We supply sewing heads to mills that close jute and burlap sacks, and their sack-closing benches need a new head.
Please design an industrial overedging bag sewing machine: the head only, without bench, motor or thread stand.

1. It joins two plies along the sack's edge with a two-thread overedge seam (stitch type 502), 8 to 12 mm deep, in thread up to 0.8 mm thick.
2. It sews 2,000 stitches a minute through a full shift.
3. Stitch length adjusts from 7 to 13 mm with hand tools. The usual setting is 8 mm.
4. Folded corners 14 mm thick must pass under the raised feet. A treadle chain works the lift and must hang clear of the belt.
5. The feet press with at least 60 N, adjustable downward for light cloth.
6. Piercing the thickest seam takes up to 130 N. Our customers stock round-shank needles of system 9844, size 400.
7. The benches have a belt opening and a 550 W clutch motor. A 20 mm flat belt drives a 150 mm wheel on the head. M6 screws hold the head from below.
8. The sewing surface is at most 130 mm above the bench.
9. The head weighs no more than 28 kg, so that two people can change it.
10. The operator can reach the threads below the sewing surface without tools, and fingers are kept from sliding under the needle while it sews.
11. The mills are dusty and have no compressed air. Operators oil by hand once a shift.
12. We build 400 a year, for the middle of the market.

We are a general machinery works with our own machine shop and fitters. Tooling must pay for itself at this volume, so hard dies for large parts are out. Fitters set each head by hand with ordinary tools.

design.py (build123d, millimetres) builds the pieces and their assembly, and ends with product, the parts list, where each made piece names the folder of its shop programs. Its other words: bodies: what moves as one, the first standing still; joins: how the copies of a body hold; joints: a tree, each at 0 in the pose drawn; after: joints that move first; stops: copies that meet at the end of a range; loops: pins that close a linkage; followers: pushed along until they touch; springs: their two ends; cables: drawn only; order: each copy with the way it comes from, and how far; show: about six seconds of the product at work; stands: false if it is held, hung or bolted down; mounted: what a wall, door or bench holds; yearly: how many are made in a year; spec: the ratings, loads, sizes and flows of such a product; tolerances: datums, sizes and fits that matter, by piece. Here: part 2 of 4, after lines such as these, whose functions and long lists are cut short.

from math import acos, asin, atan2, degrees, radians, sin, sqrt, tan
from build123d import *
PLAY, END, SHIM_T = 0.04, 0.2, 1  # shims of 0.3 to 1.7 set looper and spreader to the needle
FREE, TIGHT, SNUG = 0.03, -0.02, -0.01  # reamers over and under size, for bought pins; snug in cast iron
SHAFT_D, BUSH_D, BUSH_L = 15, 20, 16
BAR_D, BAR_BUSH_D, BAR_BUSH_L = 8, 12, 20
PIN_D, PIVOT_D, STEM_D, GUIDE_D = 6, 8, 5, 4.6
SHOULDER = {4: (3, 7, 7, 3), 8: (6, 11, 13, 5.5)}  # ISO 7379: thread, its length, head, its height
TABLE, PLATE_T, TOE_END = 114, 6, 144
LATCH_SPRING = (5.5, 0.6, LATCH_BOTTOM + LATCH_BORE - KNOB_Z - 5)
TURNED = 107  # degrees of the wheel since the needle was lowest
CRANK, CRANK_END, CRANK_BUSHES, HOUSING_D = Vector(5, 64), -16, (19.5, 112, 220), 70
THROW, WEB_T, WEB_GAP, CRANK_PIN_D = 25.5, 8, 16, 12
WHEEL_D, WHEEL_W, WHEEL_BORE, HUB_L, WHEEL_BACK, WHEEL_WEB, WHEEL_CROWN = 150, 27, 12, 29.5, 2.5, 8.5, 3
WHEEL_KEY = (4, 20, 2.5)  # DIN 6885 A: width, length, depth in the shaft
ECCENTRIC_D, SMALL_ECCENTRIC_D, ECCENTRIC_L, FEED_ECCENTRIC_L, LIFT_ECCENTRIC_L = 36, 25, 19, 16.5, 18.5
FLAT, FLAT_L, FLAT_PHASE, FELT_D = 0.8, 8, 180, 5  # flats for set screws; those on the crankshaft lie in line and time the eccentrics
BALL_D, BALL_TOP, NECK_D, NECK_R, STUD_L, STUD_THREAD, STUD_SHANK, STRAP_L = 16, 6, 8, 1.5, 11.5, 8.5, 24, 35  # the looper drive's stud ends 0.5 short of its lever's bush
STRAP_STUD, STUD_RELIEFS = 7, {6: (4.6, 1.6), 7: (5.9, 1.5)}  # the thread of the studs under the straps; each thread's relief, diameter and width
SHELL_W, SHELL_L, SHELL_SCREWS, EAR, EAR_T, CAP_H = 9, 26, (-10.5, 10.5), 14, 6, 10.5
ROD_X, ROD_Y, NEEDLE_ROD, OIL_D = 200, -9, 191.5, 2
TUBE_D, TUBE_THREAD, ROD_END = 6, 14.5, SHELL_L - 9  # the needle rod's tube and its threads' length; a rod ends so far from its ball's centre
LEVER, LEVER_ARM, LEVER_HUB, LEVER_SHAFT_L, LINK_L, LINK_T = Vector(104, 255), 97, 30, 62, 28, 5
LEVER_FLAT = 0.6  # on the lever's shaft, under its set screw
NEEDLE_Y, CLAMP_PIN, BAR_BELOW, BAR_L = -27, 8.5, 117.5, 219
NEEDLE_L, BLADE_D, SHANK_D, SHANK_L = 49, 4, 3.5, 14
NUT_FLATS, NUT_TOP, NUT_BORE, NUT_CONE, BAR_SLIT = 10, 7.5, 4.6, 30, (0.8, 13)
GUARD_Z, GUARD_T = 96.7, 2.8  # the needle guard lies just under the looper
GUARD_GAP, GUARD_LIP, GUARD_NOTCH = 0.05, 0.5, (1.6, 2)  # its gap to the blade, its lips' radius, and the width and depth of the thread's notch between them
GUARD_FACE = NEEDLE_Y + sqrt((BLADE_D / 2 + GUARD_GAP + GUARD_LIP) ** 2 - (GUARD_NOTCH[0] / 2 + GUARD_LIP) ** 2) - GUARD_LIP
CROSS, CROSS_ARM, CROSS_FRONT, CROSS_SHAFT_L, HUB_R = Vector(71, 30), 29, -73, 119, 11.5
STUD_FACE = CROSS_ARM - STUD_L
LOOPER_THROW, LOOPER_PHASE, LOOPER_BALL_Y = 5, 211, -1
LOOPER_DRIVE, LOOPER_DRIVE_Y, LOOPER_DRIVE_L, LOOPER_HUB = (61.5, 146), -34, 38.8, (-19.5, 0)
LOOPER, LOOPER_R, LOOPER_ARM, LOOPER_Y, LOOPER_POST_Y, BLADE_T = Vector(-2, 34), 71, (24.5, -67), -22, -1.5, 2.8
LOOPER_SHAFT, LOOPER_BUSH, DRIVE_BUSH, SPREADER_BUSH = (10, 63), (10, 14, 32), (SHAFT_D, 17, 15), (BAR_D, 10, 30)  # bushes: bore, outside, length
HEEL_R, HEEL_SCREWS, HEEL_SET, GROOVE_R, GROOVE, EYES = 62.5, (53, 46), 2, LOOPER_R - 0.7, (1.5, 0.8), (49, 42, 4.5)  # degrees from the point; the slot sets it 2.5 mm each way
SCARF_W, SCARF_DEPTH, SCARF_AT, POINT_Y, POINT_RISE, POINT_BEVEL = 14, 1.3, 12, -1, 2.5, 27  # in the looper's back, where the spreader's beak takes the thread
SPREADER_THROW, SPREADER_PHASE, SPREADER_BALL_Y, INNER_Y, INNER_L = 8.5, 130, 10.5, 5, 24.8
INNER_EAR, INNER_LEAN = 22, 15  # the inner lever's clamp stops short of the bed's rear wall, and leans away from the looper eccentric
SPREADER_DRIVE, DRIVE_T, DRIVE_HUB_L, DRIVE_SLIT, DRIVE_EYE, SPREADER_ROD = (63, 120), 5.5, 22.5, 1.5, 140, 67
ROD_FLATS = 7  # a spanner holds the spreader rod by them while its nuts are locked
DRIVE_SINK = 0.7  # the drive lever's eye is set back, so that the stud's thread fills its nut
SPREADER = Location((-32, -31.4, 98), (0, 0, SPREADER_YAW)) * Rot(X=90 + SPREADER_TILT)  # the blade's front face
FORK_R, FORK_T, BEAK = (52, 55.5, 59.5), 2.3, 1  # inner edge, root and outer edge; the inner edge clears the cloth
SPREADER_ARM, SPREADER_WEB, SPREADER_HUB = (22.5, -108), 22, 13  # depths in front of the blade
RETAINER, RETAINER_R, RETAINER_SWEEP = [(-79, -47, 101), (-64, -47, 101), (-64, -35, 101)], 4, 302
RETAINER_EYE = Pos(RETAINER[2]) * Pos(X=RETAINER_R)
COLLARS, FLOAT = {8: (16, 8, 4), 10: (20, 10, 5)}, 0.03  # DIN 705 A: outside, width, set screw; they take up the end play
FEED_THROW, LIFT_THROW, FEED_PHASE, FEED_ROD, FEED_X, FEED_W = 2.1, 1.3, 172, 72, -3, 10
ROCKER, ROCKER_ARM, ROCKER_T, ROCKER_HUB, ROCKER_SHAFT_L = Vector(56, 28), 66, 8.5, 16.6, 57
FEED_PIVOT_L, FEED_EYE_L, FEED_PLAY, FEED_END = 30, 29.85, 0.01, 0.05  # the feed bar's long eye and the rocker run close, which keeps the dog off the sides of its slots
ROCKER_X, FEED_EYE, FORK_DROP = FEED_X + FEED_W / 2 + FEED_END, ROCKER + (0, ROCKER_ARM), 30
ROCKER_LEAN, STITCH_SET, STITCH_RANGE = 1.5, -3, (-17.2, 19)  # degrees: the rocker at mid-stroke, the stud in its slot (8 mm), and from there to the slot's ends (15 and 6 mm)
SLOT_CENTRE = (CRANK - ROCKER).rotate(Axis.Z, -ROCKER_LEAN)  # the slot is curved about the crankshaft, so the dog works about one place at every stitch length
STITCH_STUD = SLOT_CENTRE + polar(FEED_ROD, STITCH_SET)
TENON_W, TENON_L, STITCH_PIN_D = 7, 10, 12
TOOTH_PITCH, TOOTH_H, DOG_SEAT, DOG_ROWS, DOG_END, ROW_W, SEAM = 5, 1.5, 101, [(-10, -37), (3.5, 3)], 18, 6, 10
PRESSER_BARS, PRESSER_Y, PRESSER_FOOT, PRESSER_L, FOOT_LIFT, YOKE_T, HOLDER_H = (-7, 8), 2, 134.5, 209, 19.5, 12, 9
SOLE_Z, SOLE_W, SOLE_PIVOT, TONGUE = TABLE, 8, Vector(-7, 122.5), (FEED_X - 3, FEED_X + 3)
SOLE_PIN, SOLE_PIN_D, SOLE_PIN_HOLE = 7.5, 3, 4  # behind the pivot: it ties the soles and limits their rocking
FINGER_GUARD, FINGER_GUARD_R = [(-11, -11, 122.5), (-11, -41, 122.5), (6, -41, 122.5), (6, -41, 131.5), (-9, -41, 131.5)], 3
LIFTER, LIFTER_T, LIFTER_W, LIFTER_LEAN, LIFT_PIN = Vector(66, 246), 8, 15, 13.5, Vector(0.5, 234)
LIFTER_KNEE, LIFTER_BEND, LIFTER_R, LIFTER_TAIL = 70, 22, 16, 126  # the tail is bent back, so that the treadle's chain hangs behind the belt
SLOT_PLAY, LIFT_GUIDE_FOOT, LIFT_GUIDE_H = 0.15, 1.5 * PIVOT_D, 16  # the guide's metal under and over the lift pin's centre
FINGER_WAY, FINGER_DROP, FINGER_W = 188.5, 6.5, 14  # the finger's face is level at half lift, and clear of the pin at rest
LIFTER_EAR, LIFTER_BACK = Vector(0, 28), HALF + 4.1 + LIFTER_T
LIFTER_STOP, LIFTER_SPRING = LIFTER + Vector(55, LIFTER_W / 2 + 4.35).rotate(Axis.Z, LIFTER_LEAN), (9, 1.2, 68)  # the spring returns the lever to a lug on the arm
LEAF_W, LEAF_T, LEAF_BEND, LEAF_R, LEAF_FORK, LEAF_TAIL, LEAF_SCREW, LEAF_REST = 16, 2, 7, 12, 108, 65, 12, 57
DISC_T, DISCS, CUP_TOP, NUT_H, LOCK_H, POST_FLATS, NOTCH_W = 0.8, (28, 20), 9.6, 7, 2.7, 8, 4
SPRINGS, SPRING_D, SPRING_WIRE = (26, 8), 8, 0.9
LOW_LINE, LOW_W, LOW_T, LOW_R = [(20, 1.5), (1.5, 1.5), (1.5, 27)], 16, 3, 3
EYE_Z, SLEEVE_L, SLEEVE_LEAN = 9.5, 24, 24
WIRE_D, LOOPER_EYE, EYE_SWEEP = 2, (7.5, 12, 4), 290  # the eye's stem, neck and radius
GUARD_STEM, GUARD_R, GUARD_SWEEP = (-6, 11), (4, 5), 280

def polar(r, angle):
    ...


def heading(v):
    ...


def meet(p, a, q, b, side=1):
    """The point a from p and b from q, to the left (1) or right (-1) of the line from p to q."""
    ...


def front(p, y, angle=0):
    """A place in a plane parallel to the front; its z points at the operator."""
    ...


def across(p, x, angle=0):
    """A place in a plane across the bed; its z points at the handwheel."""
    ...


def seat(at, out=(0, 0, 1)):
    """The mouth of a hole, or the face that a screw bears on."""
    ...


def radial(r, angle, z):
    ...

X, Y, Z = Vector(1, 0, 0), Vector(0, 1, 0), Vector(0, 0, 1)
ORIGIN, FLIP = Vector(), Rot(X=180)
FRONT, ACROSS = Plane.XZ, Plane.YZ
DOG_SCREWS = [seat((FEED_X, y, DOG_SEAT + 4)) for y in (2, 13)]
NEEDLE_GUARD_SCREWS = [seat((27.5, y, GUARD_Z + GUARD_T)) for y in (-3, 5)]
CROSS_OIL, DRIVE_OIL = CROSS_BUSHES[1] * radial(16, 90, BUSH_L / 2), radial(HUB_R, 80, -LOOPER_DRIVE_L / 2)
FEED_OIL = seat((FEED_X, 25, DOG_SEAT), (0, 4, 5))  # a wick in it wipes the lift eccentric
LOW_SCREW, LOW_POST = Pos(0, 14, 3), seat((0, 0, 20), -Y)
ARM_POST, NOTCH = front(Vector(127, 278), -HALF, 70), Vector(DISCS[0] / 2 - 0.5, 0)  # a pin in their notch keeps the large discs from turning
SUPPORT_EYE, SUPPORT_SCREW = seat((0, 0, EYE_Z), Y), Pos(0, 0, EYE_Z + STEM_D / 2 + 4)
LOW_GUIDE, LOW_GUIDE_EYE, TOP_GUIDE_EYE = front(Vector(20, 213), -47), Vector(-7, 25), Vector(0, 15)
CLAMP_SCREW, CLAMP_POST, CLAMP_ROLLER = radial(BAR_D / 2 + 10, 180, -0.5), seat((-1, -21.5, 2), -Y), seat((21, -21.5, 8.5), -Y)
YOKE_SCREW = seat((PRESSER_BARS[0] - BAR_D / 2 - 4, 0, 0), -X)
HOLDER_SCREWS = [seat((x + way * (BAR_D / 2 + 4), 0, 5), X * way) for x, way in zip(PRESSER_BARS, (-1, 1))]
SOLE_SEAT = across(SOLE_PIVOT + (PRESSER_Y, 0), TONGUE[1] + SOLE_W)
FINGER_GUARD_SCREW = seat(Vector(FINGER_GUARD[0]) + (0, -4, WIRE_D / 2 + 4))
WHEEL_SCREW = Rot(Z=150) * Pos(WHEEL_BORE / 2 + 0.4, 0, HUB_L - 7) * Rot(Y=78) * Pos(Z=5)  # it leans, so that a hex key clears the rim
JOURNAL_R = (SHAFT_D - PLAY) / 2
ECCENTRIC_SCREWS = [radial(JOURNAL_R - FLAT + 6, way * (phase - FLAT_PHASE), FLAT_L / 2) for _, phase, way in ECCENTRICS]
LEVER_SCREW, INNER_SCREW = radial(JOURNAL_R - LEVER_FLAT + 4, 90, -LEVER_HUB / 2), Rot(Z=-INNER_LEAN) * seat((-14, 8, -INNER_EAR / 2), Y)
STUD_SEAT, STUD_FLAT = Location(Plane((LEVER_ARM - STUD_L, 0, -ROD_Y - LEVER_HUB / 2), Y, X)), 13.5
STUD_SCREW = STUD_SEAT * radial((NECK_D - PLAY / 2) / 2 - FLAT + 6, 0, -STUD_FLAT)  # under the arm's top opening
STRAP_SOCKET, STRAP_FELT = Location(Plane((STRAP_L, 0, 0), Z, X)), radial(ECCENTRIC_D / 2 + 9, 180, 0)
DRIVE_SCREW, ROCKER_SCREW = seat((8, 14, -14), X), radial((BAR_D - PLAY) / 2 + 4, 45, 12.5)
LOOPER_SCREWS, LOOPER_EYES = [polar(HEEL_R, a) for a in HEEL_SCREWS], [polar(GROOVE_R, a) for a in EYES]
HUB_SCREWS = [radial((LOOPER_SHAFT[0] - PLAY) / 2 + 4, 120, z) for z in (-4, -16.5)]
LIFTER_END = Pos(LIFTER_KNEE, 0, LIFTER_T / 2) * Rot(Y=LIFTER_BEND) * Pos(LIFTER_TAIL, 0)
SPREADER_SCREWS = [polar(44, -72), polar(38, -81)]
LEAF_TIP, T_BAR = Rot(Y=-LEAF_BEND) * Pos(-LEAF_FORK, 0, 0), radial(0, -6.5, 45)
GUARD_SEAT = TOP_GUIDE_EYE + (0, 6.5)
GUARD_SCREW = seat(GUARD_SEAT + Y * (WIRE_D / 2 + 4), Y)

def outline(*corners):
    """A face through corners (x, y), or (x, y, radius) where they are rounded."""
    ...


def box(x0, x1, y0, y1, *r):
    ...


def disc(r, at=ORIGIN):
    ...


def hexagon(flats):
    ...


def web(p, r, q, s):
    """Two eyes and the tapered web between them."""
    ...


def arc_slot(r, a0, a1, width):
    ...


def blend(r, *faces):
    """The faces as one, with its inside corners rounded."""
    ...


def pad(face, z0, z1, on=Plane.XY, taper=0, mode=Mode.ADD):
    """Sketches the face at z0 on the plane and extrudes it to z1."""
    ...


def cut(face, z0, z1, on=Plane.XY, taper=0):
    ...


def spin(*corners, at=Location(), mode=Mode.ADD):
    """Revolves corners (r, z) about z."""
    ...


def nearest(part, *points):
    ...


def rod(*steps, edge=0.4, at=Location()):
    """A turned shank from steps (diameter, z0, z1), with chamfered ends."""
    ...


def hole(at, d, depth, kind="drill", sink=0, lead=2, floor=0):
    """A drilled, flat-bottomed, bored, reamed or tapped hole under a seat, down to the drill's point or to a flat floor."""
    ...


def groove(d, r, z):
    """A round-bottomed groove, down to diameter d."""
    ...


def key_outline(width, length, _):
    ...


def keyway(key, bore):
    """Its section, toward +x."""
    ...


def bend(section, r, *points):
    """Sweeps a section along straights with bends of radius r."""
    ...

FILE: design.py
def wheel_section(stock=0):
    r, inside, top = WHEEL_D / 2 + stock, WHEEL_D / 2 - 4.5, WHEEL_W + WHEEL_BACK + stock
    return [(0, -stock), (14 - 0.8 * stock, -stock), (16, WHEEL_BACK, 3), (r - WHEEL_CROWN, WHEEL_BACK), (r, WHEEL_WEB), (r - stock / 4, top), (inside, top), (inside - 1, 12, 6), (52, WHEEL_WEB, 20),
            (11.5, WHEEL_WEB, 3), (10.5, HUB_L + stock), (0, HUB_L + stock)]

def make_handwheel():
    with BuildPart() as wheel:
        spin(*wheel_section())
        hole(Pos(Z=HUB_L), WHEEL_BORE, HUB_L + 2, "ream")
        cut(keyway(WHEEL_KEY, WHEEL_BORE), 0, HUB_L)
        hole(WHEEL_SCREW, 5, 8.5, "tap")
    return wheel.part


def make_eccentric(d, throw, length, screw):
    """The bore is the origin, the throw lies toward +x and the set screw at the foot."""
    with BuildPart() as eccentric:
        rod((d - PLAY, 0, length), edge=0.5, at=Pos(throw, 0))
        hole(Pos(Z=length), SHAFT_D, length + 2, "ream")
        hole(screw, 5, 8, "tap", lead=d / 2 + throw - 12)
    return eccentric.part

def make_looper_eccentric():
    return make_eccentric(ECCENTRIC_D, LOOPER_THROW, ECCENTRIC_L, ECCENTRIC_SCREWS[0])


def make_spreader_eccentric():
    return make_eccentric(ECCENTRIC_D, SPREADER_THROW, ECCENTRIC_L, ECCENTRIC_SCREWS[1])


def make_feed_eccentric():
    return make_eccentric(SMALL_ECCENTRIC_D, FEED_THROW, FEED_ECCENTRIC_L, ECCENTRIC_SCREWS[2])


def make_lift_eccentric():
    return make_eccentric(SMALL_ECCENTRIC_D, LIFT_THROW, LIFT_ECCENTRIC_L, ECCENTRIC_SCREWS[3])


# Ball joints: the ball's centre is the origin, the cap lies above it and the stud along x


def ball_seat(at=Location()):
    """Half the ball's seat, its oil way and the cap screws' threads."""
    with Locations(at):
        Sphere(BALL_D / 2, mode=Mode.SUBTRACT)
    hole(at, 2.5, 18)
    for y in SHELL_SCREWS:
        hole(at * Pos(0, y), 3, 7.5, "tap")


def make_ball_shell():
    with BuildPart() as shell:
        pad(outline((-EAR, 0), (-EAR, -7, 2), (-5.5, -10, 3), (-5.5, -SHELL_L), (5.5, -SHELL_L), (5.5, -10, 3), (EAR, -7, 2), (EAR, 0)), -SHELL_W / 2, SHELL_W / 2, ACROSS)
        ball_seat()
        hole(Pos(Z=-SHELL_L) * FLIP, 6, 11, "tap")
    return shell.part


def make_ball_cap():
    with BuildPart() as cap:
        pad(outline((-EAR, 0), (EAR, 0), (EAR, EAR_T), (7.4, EAR_T), (7.4, CAP_H), (-7.4, CAP_H), (-7.4, EAR_T), (-EAR, EAR_T)), -SHELL_W / 2, SHELL_W / 2, ACROSS)
        Sphere(BALL_D / 2, mode=Mode.SUBTRACT)
        for y in SHELL_SCREWS:
            hole(Pos(0, y) * FLIP, 3.4, EAR_T + 1)
        hole(Pos(Z=CAP_H), 2.5, 4, sink=5)  # for oil
    return cap.part


def ball_on(*shank):
    """A ball with a rounded neck and a collar, on the steps of its shank."""
    rod(*shank, (NECK_D + 2 * NECK_R, -STUD_L, -2), edge=0.6)
    Sphere((BALL_D - PLAY) / 2)
    split(bisect_by=Plane.XY.offset(BALL_TOP), keep=Keep.BOTTOM)
    groove(NECK_D, NECK_R, 3 + NECK_R - STUD_L)


def make_ball_stud(d=6):
    relief, width = STUD_RELIEFS[d]
    with BuildPart() as stud:
        ball_on((d, -STUD_L - STUD_THREAD, -STUD_L - width), (relief, -STUD_L - width, -STUD_L))
        for x in (-6.5, 4.5):  # spanner flats
            cut(box(x, x + 2, -6, 6), -STUD_L, 3 + NECK_R - STUD_L)
    return stud.part


def make_strap_stud():
    """Its fine thread is tightened to 14 N m, so that the collar stays seated under the strap's load."""
    return make_ball_stud(STRAP_STUD)


def make_lever_stud():
    """Its shank is pushed into the needle lever inside the arm, and a set screw holds it on a flat."""
    with BuildPart() as stud:
        ball_on((NECK_D - PLAY / 2, -STUD_L - STUD_SHANK, -STUD_L))
        cut(box((NECK_D - PLAY / 2) / 2 - FLAT, 5, -5, 5), -FLAT_L / 2, FLAT_L / 2, Pos(Z=-STUD_L - STUD_FLAT))
    return stud.part


def make_rod(centres):
    """Both threads are right-handed, so the length is set by half turns of a shell."""
    end = centres / 2 - ROD_END
    with BuildPart() as tie:
        rod((6, -end, 13 - end), (4.6, 13 - end, 15 - end), (8, 15 - end, end - 15), (4.6, end - 15, end - 13), (6, end - 13, end), edge=0.6)
    return tie.part


def make_needle_rod():
    """A light tube whose threads run out with no relief: oil runs down it from the upper ball to the crank pin."""
    with BuildPart() as tube:
        rod((TUBE_D, ROD_END - NEEDLE_ROD / 2, NEEDLE_ROD / 2 - ROD_END), edge=0.6)
        cut(disc(OIL_D / 2), -NEEDLE_ROD / 2, NEEDLE_ROD / 2)
    return tube.part


def make_spreader_rod():
    with BuildPart() as tie:
        add(make_rod(SPREADER_ROD))
        for x in (-ROD_FLATS / 2 - 2, ROD_FLATS / 2):  # spanner flats
            cut(box(x, x + 2, -5, 5), -2, 2)
    return tie.part


def make_strap():
    """A felt in its crown oils the eccentric, and the oil runs on to the ball."""
    with BuildPart() as strap:
        pad(blend(4, disc(ECCENTRIC_D / 2 + 4.5), box(0, STRAP_L, -EAR, EAR), box(STRAP_FELT.position.X, 0, -5, 5)), -SHELL_W / 2, SHELL_W / 2)
        hole(Pos(Z=SHELL_W / 2), ECCENTRIC_D, SHELL_W + 1, "bore")
        hole(STRAP_FELT, FELT_D, 5)
        hole(STRAP_FELT, OIL_D, 10)
        ball_seat(STRAP_SOCKET)
    return strap.part

# Needle drive


def make_needle_lever():
    """The ball lies toward +x and the hub behind."""
    end, x = LEVER_ARM - STUD_L, STUD_SCREW.position.X
    socket = blend(2, box(end - STUD_SHANK - 6, end, -6.5, 6.5), box(x - 5, x + 5, 0, 9.5, 2))
    with BuildPart() as lever:
        pad(blend(6, web(ORIGIN, 9.5, Vector(-LEVER_ARM, 0), 6), web(Y * 0.5, 9.5, Vector(end - STUD_SHANK, 0.5), 6), disc(11.5)), -7, 0)
        pad(socket, 2 * STUD_SEAT.position.Z, 0)
        pad(disc(11.5), -LEVER_HUB, 0)
        hole(Location(), SHAFT_D, LEVER_HUB + 2, "ream")
        hole(Pos(-LEVER_ARM, 0), PIN_D + TIGHT, 9, "ream")
        hole(STUD_SEAT, NECK_D, STUD_SHANK + 1.5, "ream")
        hole(STUD_SCREW, 5, 8, "tap")
        hole(LEVER_SCREW, 4, 5.5, "tap")
    return lever.part


def make_shaft(d, length):
    with BuildPart() as shaft:
        rod((d - PLAY, 0, length), edge=0.6)
    return shaft.part


def make_lever_shaft():
    """The needle lever's set screw bears on its flat."""
    with BuildPart() as shaft:
        add(make_shaft(SHAFT_D, LEVER_SHAFT_L))
        cut(box(-8, 8, JOURNAL_R - LEVER_FLAT, 10), -FLAT_L / 2, FLAT_L / 2, Pos(Z=LEVER_SHAFT_L / 2))
    return shaft.part


def make_cross_shaft():
    return make_shaft(SHAFT_D, CROSS_SHAFT_L)


def make_rocker_shaft():
    return make_shaft(BAR_D, ROCKER_SHAFT_L)


def make_looper_shaft():
    return make_shaft(*LOOPER_SHAFT)


def make_presser_bar():
    return make_shaft(BAR_D, PRESSER_L)


def make_link():
    with BuildPart() as link:
        pad(web(ORIGIN, 5.5, Vector(LINK_L, 0), 5.5), 0, LINK_T)
        for x in (0, LINK_L):
            hole(Pos(x, 0, LINK_T), PIN_D + FREE, LINK_T + 2, "ream")
            hole(Pos(x, 0) * radial(5.5, -90, LINK_T / 2), OIL_D, 3.5)
    return link.part


def make_bar_clamp():
    """Its arm reaches out through the notch in the head and carries the take-up."""
    with BuildPart() as clamp:
        post, roller = [Vector(s.position.X, s.position.Z) for s in (CLAMP_POST, CLAMP_ROLLER)]
        pad(box(-16.5, 14.5, -7, 6), -6.4, 15.5, FRONT)
        pad(blend(5, box(-16.5, -4, -7, 6), web(post, 6.5, roller, 4.5)), 15.5, 21.5, FRONT)
        cut(box(-10.5, 40, -15.5, -6, 3.2), -8, 15)
        hole(Pos(Z=6), BAR_D, 15, "ream")
        hole(seat((CLAMP_PIN, 6.4, 0), Y), PIN_D + TIGHT, 14, "ream")
        hole(CLAMP_SCREW, 5, 13, "tap", lead=4)
        hole(CLAMP_POST, 4, 8, "tap")
        hole(CLAMP_ROLLER, 3, 8, "tap")
    return clamp.part


def nose(d):
    """The height at which the cone of the bar and its nut has this diameter."""
    return (d - NUT_BORE) / 2 / tan(radians(NUT_CONE))


def make_needle_bar():
    """Its end is split, and closes on the needle's shank."""
    (width, depth), r = BAR_SLIT, (BAR_D - PLAY) / 2
    with BuildPart() as bar:
        spin((0, 0), (NUT_BORE / 2, 0), (2.95, nose(5.9)), (2.95, 3.3), (3.5, 3.8), (3.5, 9), (2.95, 9), (2.95, 10.5), (r, 10.5), (r, BAR_L - 0.6), (r - 0.6, BAR_L), (0, BAR_L))
        hole(FLIP, SHANK_D, SHANK_L, "flat")
        cut(box(-width / 2, width / 2, -5, 5), 0, depth)
    return bar.part


def make_needle_nut():
    """Its cone closes the bar's end; blades up to 4.3 pass its bore."""
    with BuildPart() as nut:
        pad(hexagon(NUT_FLATS), -1.5, NUT_TOP)
        hole(Pos(Z=NUT_TOP), NUT_BORE, NUT_TOP + 2)
        hole(Pos(Z=NUT_TOP), 7, NUT_TOP - 2.8, "tap")
        spin((0, nose(0)), (3, nose(6)), (3, NUT_TOP), (0, NUT_TOP), mode=Mode.SUBTRACT)
    return nut.part


def make_needle():
    """System 9844, size 400: the blade swells to 4.0 round the eye, and a groove down its front takes the thread."""
    r, shank = BLADE_D / 2, SHANK_D / 2 - 0.01
    with BuildPart() as needle:
        spin((0, -NEEDLE_L), (r, 5 - NEEDLE_L), (r, 12 - NEEDLE_L), (shank, 15 - NEEDLE_L), (shank, SHANK_L), (0, SHANK_L))
        cut(web(Vector(0, 5.5 - NEEDLE_L), 0.7, Vector(0, 8 - NEEDLE_L), 0.7), -3, 3, FRONT)
        cut(web(Vector(0, 7 - NEEDLE_L), 0.5, Vector(0, -5), 0.5), 0.9, 3, FRONT)
    return needle.part


def make_needle_guard():
    """Two lips stand behind the needle, beside its eye, and keep it from bending into the looper."""
    (x, y0, _), (_, y1, _), face = *[s.position for s in NEEDLE_GUARD_SCREWS], GUARD_FACE
    half, depth = GUARD_NOTCH[0] / 2, GUARD_NOTCH[1]
    with BuildPart() as guard:
        pad(outline((-3, face, 1), (3, face, 1), (3, -20, 1), (8.5, -18, 3), (13, -12.5, 3), (x + 5, -12.5, 4), (x + 5, 11, 3), (x - 5, 11, 3), (x - 5, -5, 3), (12, -5, 3), (6.5, -12.5, 3), (-3, -15, 3)),
            GUARD_Z, GUARD_Z + GUARD_T)
        cut(web(Vector(x, y0 - 1), 1.7, Vector(x, y1 + 1), 1.7), GUARD_Z, GUARD_Z + GUARD_T)
        cut(web(Vector(0, face - half), half, Vector(0, face + depth - half), half), GUARD_Z, GUARD_Z + GUARD_T)
        fillet(nearest(guard, *[(side * half, face, GUARD_Z + GUARD_T / 2) for side in (-1, 1)]), GUARD_LIP)
    return guard.part


# Looper and spreader


def stud_lug():
    return blend(4, disc(HUB_R), box(0, STUD_FACE, -6, 6))


def make_inner_lever():
    """Clamped on the cross shaft, which it rocks; the screw is reached through the bed's floor."""
    with BuildPart() as lever:
        pad(blend(2, stud_lug(), Rot(Z=-INNER_LEAN) * box(-20, 0, -8, 8, 2)), -INNER_EAR, 0)
        pad(stud_lug(), -INNER_L, 0)
        hole(Location(), SHAFT_D, INNER_L + 2, "ream")
        hole(seat((STUD_FACE, 0, INNER_Y - SPREADER_BALL_Y), X), STRAP_STUD, 12.5, "tap")
        hole(INNER_SCREW, 6.6, 7.5)
        hole(INNER_SCREW * Pos(Z=-8.5), 6, 9.5, "tap", lead=0.4)
        cut(box(-22, 0, -DRIVE_SLIT / 2, DRIVE_SLIT / 2), -INNER_L, 0, Rot(Z=-INNER_LEAN))
    return lever.part


def make_looper_drive_lever():
    """Rides on the cross shaft in two bronze bushes, with oil between them."""
    with BuildPart() as lever:
        pad(blend(4, stud_lug(), web(ORIGIN, 9, polar(*LOOPER_DRIVE), 6)), -6, 0)
        pad(stud_lug(), -LOOPER_DRIVE_L, 0)
        hole(Location(), DRIVE_BUSH[1], LOOPER_DRIVE_L + 2, "ream")
        hole(DRIVE_OIL, 3, 4, sink=5)
        hole(Pos(polar(*LOOPER_DRIVE)), PIN_D + TIGHT, 8, "ream")
        hole(seat((STUD_FACE, 0, LOOPER_DRIVE_Y - LOOPER_BALL_Y), X), STRAP_STUD, 11.5, "tap")
    return lever.part


def make_looper_rocker():
    """The looper's point lies toward +x, and z = 0 is the looper's seat; the arm passes between the spreader and the feed bar."""
    pin, knee = polar(*LOOPER_ARM), polar(30, 90)
    heel = web(LOOPER_SCREWS[0], 4, LOOPER_SCREWS[1], 4)
    with BuildPart() as rocker:
        pad(blend(6, disc(8), web(ORIGIN, 6, knee, 4.5), web(knee, 4.5, LOOPER_SCREWS[0], 4)), -13, -8)
        pad(web(ORIGIN, 7.5, pin, 6), -9.8, -4)
        pad(disc(9), *LOOPER_HUB)
        pad(heel, -9.8, 0)
        pad(disc(6, pin), -9.8, 0)
        hole(Location(), LOOPER_SHAFT[0], 2 - LOOPER_HUB[0], "ream")
        for s in HUB_SCREWS:
            hole(s, 4, 5.5, "tap")
        hole(Pos(pin), PIN_D + TIGHT, 12, "ream")
        for p in LOOPER_SCREWS:
            hole(Pos(p), 3, 11, "tap")
    return rocker.part


def round_axis(*corners):
    """An outline from corners (radius, angle), or (radius, angle, rounding)."""
    return outline(*[(*tuple(polar(r, angle))[:2], *rounding) for r, angle, *rounding in corners])


def make_looper():
    """z = 0 is its back; the point lies in its front, next to the needle, where the thread is sunk in a groove between the eyes."""
    r, (last, first) = LOOPER_R, HEEL_SCREWS
    with BuildPart() as looper:
        pad(round_axis((r + 0.3, -0.6, 0.3), (r + 2.3, 4, 8), (r + 2.9, 20, 68), (r + 2.9, 36, 68), (r + 3.5, 52, 20), (r - 2, last + 7, 4), (r - 13, last + 7, 3.5), (r - 13, first - 7, 3.5), (r - 3.3, first - 7, 2),
                       (r - 2.7, 27, 55), (r - 2.7, 15, 55), (r - 3.3, 3.5, 6)), 0, BLADE_T)
        cut(web(polar(r - 9, SCARF_AT), SCARF_W / 2, polar(r + 9, SCARF_AT), SCARF_W / 2), 0, SCARF_DEPTH)
        cut(outline((POINT_Y, 0), (POINT_Y + POINT_RISE / tan(radians(POINT_BEVEL)), 0), (POINT_Y, POINT_RISE)), r - 6, r + 6, ACROSS)
        cut(arc_slot(GROOVE_R, EYES[2], EYES[1], GROOVE[0]), BLADE_T - GROOVE[1], BLADE_T)
        cut(arc_slot(HEEL_R, first - HEEL_SET, last + HEEL_SET, 3.6), 0, BLADE_T)
        for p in LOOPER_EYES:
            hole(Pos(p) * FLIP, 2, 4, sink=2.8)
    return looper.part


def make_spreader_drive_lever():
    """The clamp's ear points to +y, and z = 0 is the front; swung on the shaft, it sets the spreader's reach."""
    eye = polar(SPREADER_DRIVE[0], DRIVE_EYE)
    hub = blend(3, disc(11), box(-8, 8, 0, 20, 2))
    with BuildPart() as lever:
        pad(blend(3, hub, web(ORIGIN, 8.5, eye, 5), disc(7.5, eye)), -DRIVE_T, 0)
        pad(hub, -DRIVE_HUB_L, 0)
        pad(disc(8, eye), -DRIVE_SINK, 0, mode=Mode.SUBTRACT)
        hole(Location(), SHAFT_D, DRIVE_HUB_L + 2, "ream")
        hole(Pos(eye), 6, DRIVE_T + 2, "tap")
        hole(DRIVE_SCREW, 6.6, 7.5)
        hole(DRIVE_SCREW * Pos(Z=-8.5), 6, 9.5, "tap", lead=0.4)
        cut(box(-DRIVE_SLIT / 2, DRIVE_SLIT / 2, 0, 22), -DRIVE_HUB_L, 0)
    return lever.part


def make_spreader_lever():
    """The spreader's fork lies toward +x, and z = 0 is the spreader's seat; the arm stays under the table."""
    post, eye = web(SPREADER_SCREWS[0], 3.8, SPREADER_SCREWS[1], 3.8), polar(*SPREADER_ARM)
    _, bore, length = SPREADER_BUSH
    with BuildPart() as lever:
        pad(blend(3, web(ORIGIN, 7, eye, 6), web(ORIGIN, 7, SPREADER_SCREWS[0], 3.8), web(eye, 6, SPREADER_SCREWS[1], 3.8), post), SPREADER_WEB - 8, SPREADER_WEB - 2)
        pad(web(ORIGIN, 7, eye, 6), SPREADER_WEB - 8, SPREADER_WEB)
        pad(disc(6.5), SPREADER_HUB + 0.5, SPREADER_HUB + length - 0.5)
        pad(disc(6, eye), SPREADER_WEB - STUD_THREAD, SPREADER_WEB)
        pad(post, 0, SPREADER_WEB - 2)
        hole(Pos(Z=SPREADER_HUB + length - 0.5), bore, length + 1, "ream")
        hole(radial(6.5, 90, SPREADER_HUB + length / 2), 3, 3)  # for oil
        hole(Pos(eye + Z * SPREADER_WEB), 6, 12, "tap")
        for p in SPREADER_SCREWS:
            hole(Pos(p) * FLIP, 3, 7, "tap")
    return lever.part


def make_spreader():
    """z = 0 is its front. The beak stands proud, to pass between the looper and its thread."""
    inner, root, outer = FORK_R
    with BuildPart() as spreader:
        with BuildSketch(Plane.XZ.rotated((0, 0, -62))):  # the inner edge is thin, to pass the needle
            add(outline((inner, 0), (inner, -1.2), (root, -FORK_T), (outer, -FORK_T), (outer, 0)))
        revolve(axis=Axis.Z, revolution_arc=72)
        pad(round_axis((inner + 0.1, 0), (inner + 0.1, 9), (root, 9), (root, 0)), 0, BEAK)
        cut(round_axis((inner - 1, 6.5), (inner + 1.2, 6.5), (root, -1, 0.8), (outer - 1.2, 4), (outer + 1, 4), (outer + 1, 14), (inner - 1, 14)), -3, 2)
        pad(round_axis((outer - 0.3, -60), (outer - 0.3, -66, 5), (41, -89, 4), (33, -85, 4), (40, -66, 4), (inner + 0.3, -60)), -FORK_T, 0)
        for p in SPREADER_SCREWS:
            hole(Pos(p - Z * FORK_T) * FLIP, 3.4, 4, sink=6.8)
    return spreader.part


def make_retainer():
    """The thread comes up through its level eye, whose end closes on the stem to under half a thread, on the side away from the pull."""
    with BuildPart() as wire:
        with BuildLine() as path:
            FilletPolyline(*RETAINER, radius=RETAINER_R)
            add(Edge.make_circle(RETAINER_R, Plane(RETAINER_EYE.position, -X, -Z), 0, RETAINER_SWEEP))
        sweep(disc(WIRE_D / 2).moved(seat(RETAINER[0], X)), path.line)
    return wire.part

# Feed: drawn across the bed, at mid-stroke


def make_feed_rocker():
    """."""
    first, last = [STITCH_SET + a for a in STITCH_RANGE]
    low, high = [SLOT_CENTRE + polar(FEED_ROD, a) for a in (first, last)]
    reach = degrees((TENON_L - TENON_W) / 2 / FEED_ROD)
    with BuildPart() as rocker:
        pad(blend(4, web(ORIGIN, 8, Vector(0, ROCKER_ARM), 7), web(ORIGIN, 8, low, 8), Pos(SLOT_CENTRE) * arc_slot(FEED_ROD, first, last, 16), web(high, 8, Vector(0, ROCKER_ARM), 7)), 0, ROCKER_T)
        pad(disc(8), 0, ROCKER_HUB)
        pad(disc(5.5, Vector(0, ROCKER_ARM)), 0, ROCKER_T + 3)
        cut(Pos(SLOT_CENTRE) * arc_slot(FEED_ROD, first - reach, last + reach, TENON_W + 0.1), 0, ROCKER_T)
        hole(Pos(Z=ROCKER_HUB), BAR_D, ROCKER_HUB + 2, "ream")
        hole(Pos(0, ROCKER_ARM, ROCKER_T + 3), 6, ROCKER_T + 5, "tap")
        hole(ROCKER_SCREW, 4, 5.5, "tap")
    return rocker.part


def make_stitch_stud():
    """Its tenon can't turn in the rocker's slot, so one spanner sets the stitch."""
    with BuildPart() as stud:
        rod((6, -ROCKER_T - 8, -7.6), (4.6, -7.6, -6), (STITCH_PIN_D - PLAY, -6, 5.4), (STITCH_PIN_D + 4, 5.4, 8))
        cut(disc(7) - key_outline(TENON_W, TENON_L, 0), -6, 0)
    return stud.part


def make_feed_rod():
    """."""
    end = Vector(FEED_ROD, 0)
    with BuildPart() as link:
        pad(blend(6, disc(SMALL_ECCENTRIC_D / 2 + 3.5), web(ORIGIN, 7, end, 4.5), disc(9, end)), 0, 5)
        hole(Pos(Z=5), SMALL_ECCENTRIC_D, 7, "ream")
        hole(Pos(FEED_ROD, 0, 5), STITCH_PIN_D, 7, "ream")
        for x, r in [(0, SMALL_ECCENTRIC_D / 2 + 3.5), (FEED_ROD, 9)]:
            hole(Pos(x, 0) * radial(r, 90, 2.5), OIL_D, 5)
    return link.part


def make_feed_bar():
    """Its fork rides on the lift eccentric."""
    mid, half = FEED_EYE.Y - FORK_DROP, SMALL_ECCENTRIC_D / 2
    eye = across(FEED_EYE, FEED_X + FEED_W / 2 - FEED_EYE_L)
    with BuildPart() as bar:
        pad(outline((-1.5, DOG_SEAT), (FEED_EYE.X + 7, DOG_SEAT, 6.5), (FEED_EYE.X + 7, FEED_EYE.Y - 7, 6.5), (39, FEED_EYE.Y - 7, 6), (39, mid - half - 4.5, 9), (-1.5, mid - half - 4.5, 1),
                    (-1.5, mid - half), (30, mid - half, 8), (30, mid + half, 8), (-1.5, mid + half)), FEED_X - FEED_W / 2 + END, FEED_X + FEED_W / 2, ACROSS)
        pad(disc(6.5), 0, FEED_EYE_L, eye)
        hole(eye * FLIP, PIVOT_D + FEED_PLAY, FEED_EYE_L + 2, "ream")
        hole(eye * radial(6.5, 45, FEED_EYE_L / 2), OIL_D, 4)
        for s in DOG_SCREWS:
            hole(s * Pos(Z=-4), 3, 7.5, "tap")
        hole(FEED_OIL, 3.5, 33, lead=1.5)
    return bar.part


def make_feed_dog():
    """The left row reaches over the looper and ahead of the needle, to draw the bag in."""
    root = TABLE - TOOTH_H
    with BuildPart() as dog:
        pad(box(DOG_ROWS[0][0] - ROW_W / 2, DOG_ROWS[1][0] + ROW_W / 2, -4.5, DOG_END), DOG_SEAT, DOG_SEAT + 4)
        for x, start in DOG_ROWS:
            teeth = [p for y in range(start, DOG_END, TOOTH_PITCH) for p in [(y, root), (y + TOOTH_PITCH - 1.5, TABLE), (y + TOOTH_PITCH - 1, TABLE)]]
            finger = [(-4.5, root - 5, 1.5), (-12, root - 2.8, 6), (start + 5, root - 2.8, 6), (start, root - 1.6)] if start < -4.5 else []
            pad(outline(*teeth, (DOG_END, root), (DOG_END, DOG_SEAT), (max(start, -4.5), DOG_SEAT), *finger), x - ROW_W / 2, x + ROW_W / 2, ACROSS)
        for s in DOG_SCREWS:
            hole(s, 3.4, 5)
    return dog.part


# Presser feet

def yoke_outline():
    return box(PRESSER_BARS[0] - 8, PRESSER_BARS[1] + 8, -7.5, 18, 5)


def make_yoke():
    """The collar that the leaf springs press on; both bars rise as one."""
    with BuildPart() as yoke:
        pad(yoke_outline(), -YOKE_T / 2, YOKE_T / 2)
        for x in PRESSER_BARS:
            hole(Pos(x, 0, YOKE_T / 2), BAR_D, YOKE_T + 2, "ream")
        hole(YOKE_SCREW, 4, 5.5, "tap")
    return yoke.part

def make_lift_guide():
    """Slides on both bars and lifts them by the yoke."""
    with BuildPart() as guide:
        pad(yoke_outline(), -LIFT_GUIDE_FOOT, LIFT_GUIDE_H)
        for x in PRESSER_BARS:
            hole(Pos(x, 0, LIFT_GUIDE_H), BAR_D + FREE, LIFT_GUIDE_FOOT + LIFT_GUIDE_H + 2, "ream")
        hole(seat((LIFT_PIN.X, 18, 0), Y), PIVOT_D + TIGHT, 11.5, "ream")
    return guide.part


def make_foot_holder():
    """The soles rock on its tongue. It meets the arm before a sole can reach the needle nut."""
    pivot, sides = SOLE_PIVOT - (0, PRESSER_FOOT), (TONGUE[0] + END, TONGUE[1] - END)
    with BuildPart() as holder:
        pad(box(PRESSER_BARS[0] - 8, PRESSER_BARS[1] + 8, -7.5, 7.5, 7), -4.5, HOLDER_H)
        pad(box(*sides, -12.5, 5.5), pivot.Y - 5.5, -3)
        fillet([e for e in holder.edges().filter_by(Axis.Y) if e.center().Z == -4.5 and min(abs(e.center().X - x) for x in sides) < 0.01], 1)
        for x in PRESSER_BARS:
            hole(Pos(x, 0, HOLDER_H), BAR_D, HOLDER_H + 0.5, "ream")
        for s in HOLDER_SCREWS:
            hole(s, 4, 5.5, "tap")
        hole(across(pivot, sides[1]), PIN_D, 8, "ream")
        hole(across(pivot + X * SOLE_PIN, sides[1]), SOLE_PIN_HOLE, 8)
    return holder.part


def make_sole_sleeve():
    """The soles are screwed tight against its ends."""
    with BuildPart() as sleeve:
        rod((PIN_D - PLAY, 0, TONGUE[1] - TONGUE[0]), edge=0.2)
        hole(FLIP, 4.2, 7)
    return sleeve.part


def sole(*toe):
    y, z = SOLE_PIVOT.X + PRESSER_Y, SOLE_PIVOT.Y
    return outline((34, SOLE_Z, 6), (38, SOLE_Z + 4, 1), (y + 15, SOLE_Z + 4, 4), (y + 10.5, z + 5, 4), *[(y, SOLE_Z + z, r) for y, z, r in toe])


def make_left_sole():
    with BuildPart() as foot:
        pad(sole((-19, 13.5, 1.5), (-19, 4, 2), (-31, 4, 6), (-36.5, 7, 1), (-38, 4.5, 1), (-31, 0, 10)), TONGUE[0] - SOLE_W, TONGUE[0], ACROSS)
        hole(SOLE_SEAT * Pos(Z=-14), 4, 10, "tap")
        hole(SOLE_SEAT * Pos(SOLE_PIN, 0, -14), SOLE_PIN_D + TIGHT, 10, "ream")
        hole(seat(Vector(FINGER_GUARD[0]) - Y * 8, -Y), WIRE_D + 0.1, 8)
        hole(FINGER_GUARD_SCREW, 3, 5.5, "tap")
    return foot.part


def make_right_sole():
    with BuildPart() as foot:
        pad(sole((-10, 13.5, 4), (-13, 6, 3), (-18, 5, 1), (-11, 0, 10)), TONGUE[1], TONGUE[1] + SOLE_W, ACROSS)
        hole(SOLE_SEAT, 4.5, 9)
        hole(SOLE_SEAT * Pos(SOLE_PIN, 0), SOLE_PIN_D + FREE, 10, "ream")
    return foot.part


def make_finger_guard():
    with BuildPart() as wire:
        bend(disc(WIRE_D / 2), FINGER_GUARD_R, *FINGER_GUARD)
    return wire.part


def make_leaf_spring():
    """Two lie on each other and press with 70 N, and with 6 N more for each mm of cloth."""
    with BuildPart() as leaf:
        bend(box(-LEAF_T / 2, LEAF_T / 2, -LEAF_W / 2, LEAF_W / 2), LEAF_R + LEAF_T / 2, (LEAF_TAIL, 0, 0), (0, 0, 0), tuple(LEAF_TIP.position))
        cut(web(Vector(7, 0), 4.5, Vector(9.5, 0), 4.5), -3, 3, LEAF_TIP)  # round the presser bar
    return leaf.part


def make_t_screw():
    with BuildPart() as screw:
        rod((6, 0, 38), (4.6, 38, 40), (7.5, 40, 49), edge=0.6)
        hole(T_BAR * Pos(Z=3.75), 2 + TIGHT, 10, "ream")
    return screw.part


def make_lock_nut():
    """Its rim is knurled."""
    with BuildPart() as nut:
        spin((0, 0), (6, 0), (6, 1), (4.3, 4), (4.3, 5), (5.5, 5), (5.5, 7.5), (5, 8), (0, 8))
        hole(Pos(Z=8), 6, 10, "tap")
    return nut.part


def lifter_line():
    return [(LIFTER_KNEE - 10, 0, LIFTER_T / 2), (LIFTER_KNEE, 0, LIFTER_T / 2), tuple((LIFTER_END * Pos(10 - LIFTER_TAIL, 0)).position)]


def make_lifter():
    """The tail lies toward +x."""
    half, ear, eye = LIFTER_W / 2, LIFTER_EAR.rotate(Axis.Z, -LIFTER_LEAN), Vector(-8, -5)
    knuckle, tip = [Vector(x, FINGER_DROP + FINGER_W / 2).rotate(Axis.Z, FINGER_WAY - LIFTER_LEAN) for x in (45, 72)]
    with BuildPart() as lever:
        pad(blend(6, web(ORIGIN, 9, knuckle, FINGER_W / 2), web(knuckle, FINGER_W / 2, tip, FINGER_W / 2), box(0, LIFTER_KNEE - 10, -half, half), web(ORIGIN, 7, ear, 5), disc(11)), 0, LIFTER_T)
        bend(box(-LIFTER_T / 2, LIFTER_T / 2, -half, half), LIFTER_R + LIFTER_T / 2, *lifter_line())
        pad(blend(4, outline((10 - LIFTER_TAIL, half), (10 - LIFTER_TAIL, -half), (2, -3, 2.5), (2, 3, 2.5)), disc(5.5, eye)), -LIFTER_T / 2, LIFTER_T / 2, LIFTER_END)
        hole(Pos(ear) * FLIP, 3, LIFTER_T + 1, "tap")
        hole(Pos(Z=LIFTER_T), PIVOT_D + FREE, LIFTER_T + 2, "ream")
        hole(LIFTER_END * Pos(eye + Z * LIFTER_T / 2), 4, LIFTER_T + 1)  # for the treadle's chain
    return lever.part


# Thread guides and tensioners

def make_tension_post(spring, foot):
    top = CUP_TOP + spring + NUT_H + 1
    with BuildPart() as post:
        rod((4, -foot, -1.3), (3, -1.3, 0), (10, 0, 3), (STEM_D, 3, top))
        for x in (-POST_FLATS / 2 - 2, POST_FLATS / 2):  # spanner flats
            cut(box(x, x + 2, -6, 6), 0, 3)
    return post.part


def make_long_post():
    return make_tension_post(SPRINGS[0], 7.5)


def make_short_post():
    return make_tension_post(SPRINGS[1] + LOCK_H + 0.5, 6)


def disc_face(d):
    """The thread's side of a tension disc, from the bore to the flared rim."""
    return [(2.7, 0), (d / 2 - 4, 0), (d / 2, 1.2)]


def make_disc(d):
    bore, knee, rim = disc_face(d)
    with BuildPart() as dish:
        spin(bore, (*knee, 5 + DISC_T), rim, (rim[0] - 0.23, rim[1] + 0.77), (knee[0] - 0.12, DISC_T, 5), (bore[0], DISC_T))
    return dish.part


def make_large_disc():
    with BuildPart() as dish:
        add(make_disc(DISCS[0]))
        cut(web(NOTCH, NOTCH_W / 2, NOTCH * 2, NOTCH_W / 2), -1, 3)
    return dish.part


def make_small_disc():
    return make_disc(DISCS[1])


def make_spring_cup():
    with BuildPart() as cup:
        rod((10, 0, 5))
        hole(Pos(Z=5), 5.3, 6)
    return cup.part


def make_tension_nut():
    """Its rim is knurled."""
    with BuildPart() as nut:
        rod((10, 0, NUT_H), edge=0.7)
        hole(Pos(Z=NUT_H), 5, NUT_H + 2, "tap")
    return nut.part


def make_spring(outside, wire, length):
    with BuildPart() as spring:
        spin((outside / 2 - wire, 0), (outside / 2, 0), (outside / 2, length), (outside / 2 - wire, length))
    return spring.part


def make_long_spring():
    return make_spring(SPRING_D, SPRING_WIRE, SPRINGS[0])


def make_short_spring():
    return make_spring(SPRING_D, SPRING_WIRE, SPRINGS[1])


def make_latch_spring():
    return make_spring(*LATCH_SPRING)


def make_lifter_spring():
    return make_spring(*LIFTER_SPRING)


def make_low_bracket():
    with BuildPart() as bracket:
        bend(box(-LOW_T / 2, LOW_T / 2, -LOW_W / 2, LOW_W / 2), LOW_R + LOW_T / 2, *[(0, y, z) for y, z in LOW_LINE])
        hole(LOW_SCREW, 4.5, 4)
        hole(LOW_POST, 4.5, 4)
    return bracket.part


def make_support():
    """Its stem is knurled."""
    with BuildPart() as support:
        rod((STEM_D - SNUG, -6, 0), (6.5, 0, EYE_Z))
        with Locations((0, 0, EYE_Z)):
            Sphere(6.5)
        split(bisect_by=Plane.XY.offset(EYE_Z + 6), keep=Keep.BOTTOM)
        for y in (-7.5, 3.5):
            cut(box(-7, 7, y, y + 4), 3, 17)
        hole(SUPPORT_EYE * Pos(Z=3.5), STEM_D, 9, "ream")
        hole(SUPPORT_SCREW, 3, 5, "tap")
    return support.part


def make_guide_tube(length):
    with BuildPart() as tube:
        rod((STEM_D - PLAY, -3.5, 3.5), (9, 3.5, 3.5 + length))
        hole(Pos(Z=3.5 + length), 3, length / 2 + 4, sink=6)
        hole(Pos(Z=-3.5) * FLIP, 3, length / 2 + 4)
    return tube.part


def make_sleeve():
    return make_guide_tube(SLEEVE_L)


def make_eyelet():
    return make_guide_tube(3.5)


def make_top_guide():
    with BuildPart() as post:
        spin((0, -16), (GUIDE_D / 2, -16), (GUIDE_D / 2, TOP_GUIDE_EYE.Y), (0, TOP_GUIDE_EYE.Y), at=Rot(X=-90))
        pad(web(TOP_GUIDE_EYE, 5.5, GUARD_SEAT + Y, 3.5), -3.5, 3.5)
        hole(Pos(TOP_GUIDE_EYE + Z * 3.5), 3, 8.5, "tap")
        hole(Pos(GUARD_SEAT + Z * 3.5), WIRE_D + 0.1, 9)
        hole(GUARD_SCREW, 3, 5, "tap")
    return post.part


def make_low_guide():
    x, z, _ = LOW_GUIDE_EYE
    with BuildPart() as post:
        bend(disc(STEM_D / 2), 5, (0, -11, 0), (0, 7, 0), (x, 15, 0), (x, z, 0))
        pad(disc(5.5, LOW_GUIDE_EYE), -3.5, 3.5)
        hole(Pos(LOW_GUIDE_EYE + Z * 3.5), 3, 8.5, "tap")
    return post.part


def make_roller():
    with BuildPart() as roller:
        spin((0, 0), (4, 0), (4, 1.5), (3, 3), (3, 6.8), (4, 8.3), (4, 9.8), (0, 9.8))
        hole(Pos(Z=9.8), 4.1, 11)
    return roller.part


def make_looper_eye():
    """A stem along z, a neck, and an open loop in the plane of x and z."""
    stem, neck, r = LOOPER_EYE
    with BuildPart() as wire:
        with BuildLine() as path:
            Line((0, 0, -stem), (0, 0, neck))
            with BuildLine(Plane.XZ):
                CenterArc((r, neck), r, 180, -EYE_SWEEP)
        sweep(disc(WIRE_D / 2).moved(Pos(Z=-stem)), path.line)
    return wire.part


def make_guard_wire():
    """It runs over the roller and ends in a ring before it."""
    (z0, z1), (turn, ring) = GUARD_STEM, GUARD_R
    with BuildPart() as wire:
        with BuildLine() as path:
            stem = Line((0, 0, z0), (0, 0, z1))
            TangentArc(stem @ 1, (-turn, 0, z1 + turn), tangent=Z)
            add(Edge.make_circle(ring, Plane((-turn, -ring, z1 + turn)), 90, 90 + GUARD_SWEEP))
        sweep(disc(WIRE_D / 2).moved(Pos(Z=z0)), path.line)
    return wire.part


# Bought parts

def make_screw(d, length, head, high):
    with BuildPart() as screw:
        rod((d, -length, 0), (head, 0, high), edge=d / 10)
        cut(hexagon(0.8 * d), high / 2, high)
    return screw.part


def make_cap_screw(d, length):
    return make_screw(d, length, {3: 5.5, 4: 7, 5: 8.5, 6: 10}[d], d)


def make_pan_screw(d, length):
    return make_screw(d, length, {3: 5.6, 4: 8}[d], 0.8 * d)


def make_sunk_screw(d, length):
    with BuildPart() as screw:
        spin((0, -length), (d / 2, -length), (d / 2, -0.62 * d), (1.12 * d, 0), (0, 0))
        cut(hexagon(0.63 * d), -0.4 * d, 0)
    return screw.part


def make_set_screw(d, length):
    with BuildPart() as screw:
        rod((d, -length, 0), edge=d / 10)
        cut(hexagon(0.5 * d), -0.4 * d, 0)
    return screw.part


def make_shoulder_screw(d, length):
    """z = 0 is the shoulder's foot."""
    thread, long, head, high = SHOULDER[d]
    with BuildPart() as screw:
        rod((thread, -long, 0), (d - 0.02, 0, length), (head, length, length + high))
        cut(hexagon(0.5 * d), length + high / 2, length + high)
    return screw.part


def make_dowel(d, length):
    with BuildPart() as pin:
        rod((d, 0, length), edge=d / 10)
    return pin.part


def make_nut(d, flats, high):
    with BuildPart() as nut:
        pad(hexagon(flats), 0, high)
        cut(disc(d / 2), 0, high)
    return nut.part


def make_washer(bore, d, t=1.6):
    with BuildPart() as washer:
        spin((bore / 2, 0), (d / 2, 0), (d / 2, t), (bore / 2, t))
    return washer.part


def collar_screw(bore):
    outside, width, _ = COLLARS[bore]
    return radial((outside - PLAY) / 2, 90, width / 2)


def make_collar(bore):
    outside, width, screw = COLLARS[bore]
    with BuildPart() as collar:
        add(make_washer(bore, outside, width))
        cut(disc(screw / 2), -outside / 2, 1, collar_screw(bore))
    return collar.part


def make_key(sizes):
    with BuildPart() as key:
        pad(key_outline(*sizes), 0, sizes[0])
    return key.part


def make_oil_cup():
    with BuildPart() as cup:
        spin((0, -5), (2, -5), (2, 0), (3.4, 0), (3.4, 4), (4, 4), (4, 5.5, 1), (0, 6))
    return cup.part


def make_drip_oiler():
    with BuildPart() as oiler:
        spin((1.5, -8), (4, -8), (4, 0), (4, 4), (7.5, 6, 3), (7.5, 13, 3), (4, 15), (11.5, 16), (11.5, 17.5), (9.5, 17.5), (9.5, 39), (11.5, 39), (11.5, 40.5), (5, 42), (5, 46), (6.5, 46), (6.5, 48), (0, 49), (0, 0), (1.5, 0))
        pad(hexagon(11), 0, 4)
        spin((0, 5), (3, 5), (3, 11), (4.2, 11), (4.2, 13), (1.5, 13), (1.5, 16), (4, 16), (4, 17.5), (0, 17.5), at=radial(0, 25, 9.5))  # needle valve
    return oiler.part


def make_sight_oiler():
    with BuildPart() as oiler:
        spin((1, -5.5), (3, -5.5), (3, 0), (11, 0), (11, 15, 2), (4.5, 15), (4.5, 18), (7, 18), (7, 20), (0, 21), (0, 0), (1, 0))
        for a in range(0, 360, 90):  # windows
            cut(box(-5.5, 5.5, 3, 10, 2.5), 9, 12, FRONT.rotated((0, 0, a)))
        with Locations((-7, 0, 21)):
            Sphere(2.5)
    return oiler.part


# The linkages, solved for the wheel's angle

def throw(radius, phase):
    """Where a crank or eccentric stands; phase 0 is up when the needle is lowest."""
    return CRANK + polar(radius, 90 - TURNED - phase)


def world(p, y):
    return Vector(p.X, y, p.Y)


def socket(ball, other, stud):
    """A ball shell whose rod runs to the other ball."""
    way = (ball - other).normalized()
    return Location(Plane(ball, stud - way * stud.dot(way), way))

def strap_drive(radius, phase, y, side):
    """The ball under an eccentric, the strap's place and the lever's angle."""
    centre = throw(radius, phase)
    z = centre.Y - sqrt(STRAP_L ** 2 - (y - centre.X) ** 2)
    angle = side * degrees(asin((z - CROSS.Y) / CROSS_ARM))
    ball = world(CROSS + polar(side * CROSS_ARM, angle), y)
    return ball, across(centre, ball.X, heading(Vector(y, z) - centre)), angle


crank_pin = Vector(ROD_X, *tuple(throw(THROW, 0))[:2])
lever_end = meet(LEVER, LEVER_ARM, Vector(ROD_X, crank_pin.Z), sqrt(NEEDLE_ROD ** 2 - (crank_pin.Y - ROD_Y) ** 2))
lever_eye = LEVER * 2 - lever_end
clamp_pin = Vector(CLAMP_PIN, lever_eye.Y + sqrt(LINK_L ** 2 - (lever_eye.X - CLAMP_PIN) ** 2))
needle_lever = front(LEVER, -LEVER_HUB / 2, heading(lever_end - LEVER))
needle_link = front(lever_eye, -LEVER_HUB / 2 - 0.3, heading(clamp_pin - lever_eye))
clamp = Pos(0, NEEDLE_Y, clamp_pin.Y)
needle_bar = clamp * Pos(Z=-BAR_BELOW)

looper_ball, looper_strap, angle = strap_drive(LOOPER_THROW, LOOPER_PHASE, LOOPER_BALL_Y, 1)
looper_drive = front(CROSS, LOOPER_DRIVE_Y, angle)
drive_pin = CROSS + polar(LOOPER_DRIVE[0], LOOPER_DRIVE[1] + angle)
rocker_pin = meet(LOOPER, LOOPER_ARM[0], drive_pin, LINK_L, -1)
looper = front(LOOPER, LOOPER_Y, heading(rocker_pin - LOOPER) - LOOPER_ARM[1])
looper_link = front(rocker_pin, LOOPER_Y - 0.35, heading(drive_pin - rocker_pin))

inner_ball, spreader_strap, angle = strap_drive(SPREADER_THROW, SPREADER_PHASE, SPREADER_BALL_Y, -1)
inner_lever = front(CROSS, INNER_Y, 180 + angle)
spreader_drive = front(CROSS, CROSS_FRONT, SPREADER_DRIVE[1] + angle - DRIVE_EYE)
cross_shaft = spreader_drive * Pos(Z=-CROSS_SHAFT_L)
drive_ball = world(CROSS + polar(SPREADER_DRIVE[0], SPREADER_DRIVE[1] + angle), CROSS_FRONT + DRIVE_T + STUD_L)
u, v, depth = (SPREADER.inverse() * Pos(drive_ball)).position - Z * (SPREADER_WEB + STUD_L)
spreader_end = meet(ORIGIN, SPREADER_ARM[0], Vector(u, v), sqrt(SPREADER_ROD ** 2 - depth ** 2), -1)
spreader = SPREADER * Rot(Z=heading(spreader_end) - SPREADER_ARM[1])
spreader_ball, spreader_axis = (SPREADER * Pos(spreader_end + Z * (SPREADER_WEB + STUD_L))).position, SPREADER.z_axis.direction

feed_centre, lift_centre = throw(FEED_THROW, FEED_PHASE), throw(LIFT_THROW, FEED_PHASE)
stud = meet(ROCKER, STITCH_STUD.length, feed_centre, FEED_ROD, -1)
angle = heading(stud - ROCKER) - heading(STITCH_STUD)
feed_rocker = across(ROCKER, ROCKER_X, angle)
stitch_stud = feed_rocker * Pos(STITCH_STUD + Z * ROCKER_T) * Rot(Z=STITCH_SET + 90)
feed_rod = across(feed_centre, ROCKER_X + ROCKER_T + END, heading(stud - feed_centre))
feed_eye = ROCKER + polar(ROCKER_ARM, 90 + angle)
feed_tilt = heading(feed_eye - lift_centre) - degrees(asin(FORK_DROP / (feed_eye - lift_centre).length))
feed_bar = across(feed_eye, 0, feed_tilt) * across(FEED_EYE, 0).inverse()

lever_ball = world(lever_end, ROD_Y)
shells = [socket(crank_pin, lever_ball, X), socket(lever_ball, crank_pin, X), *[socket(a, b, Y - spreader_axis) for a, b in [(drive_ball, spreader_ball), (spreader_ball, drive_ball)]]]
caps = shells + [looper_strap * STRAP_SOCKET, spreader_strap * STRAP_SOCKET]
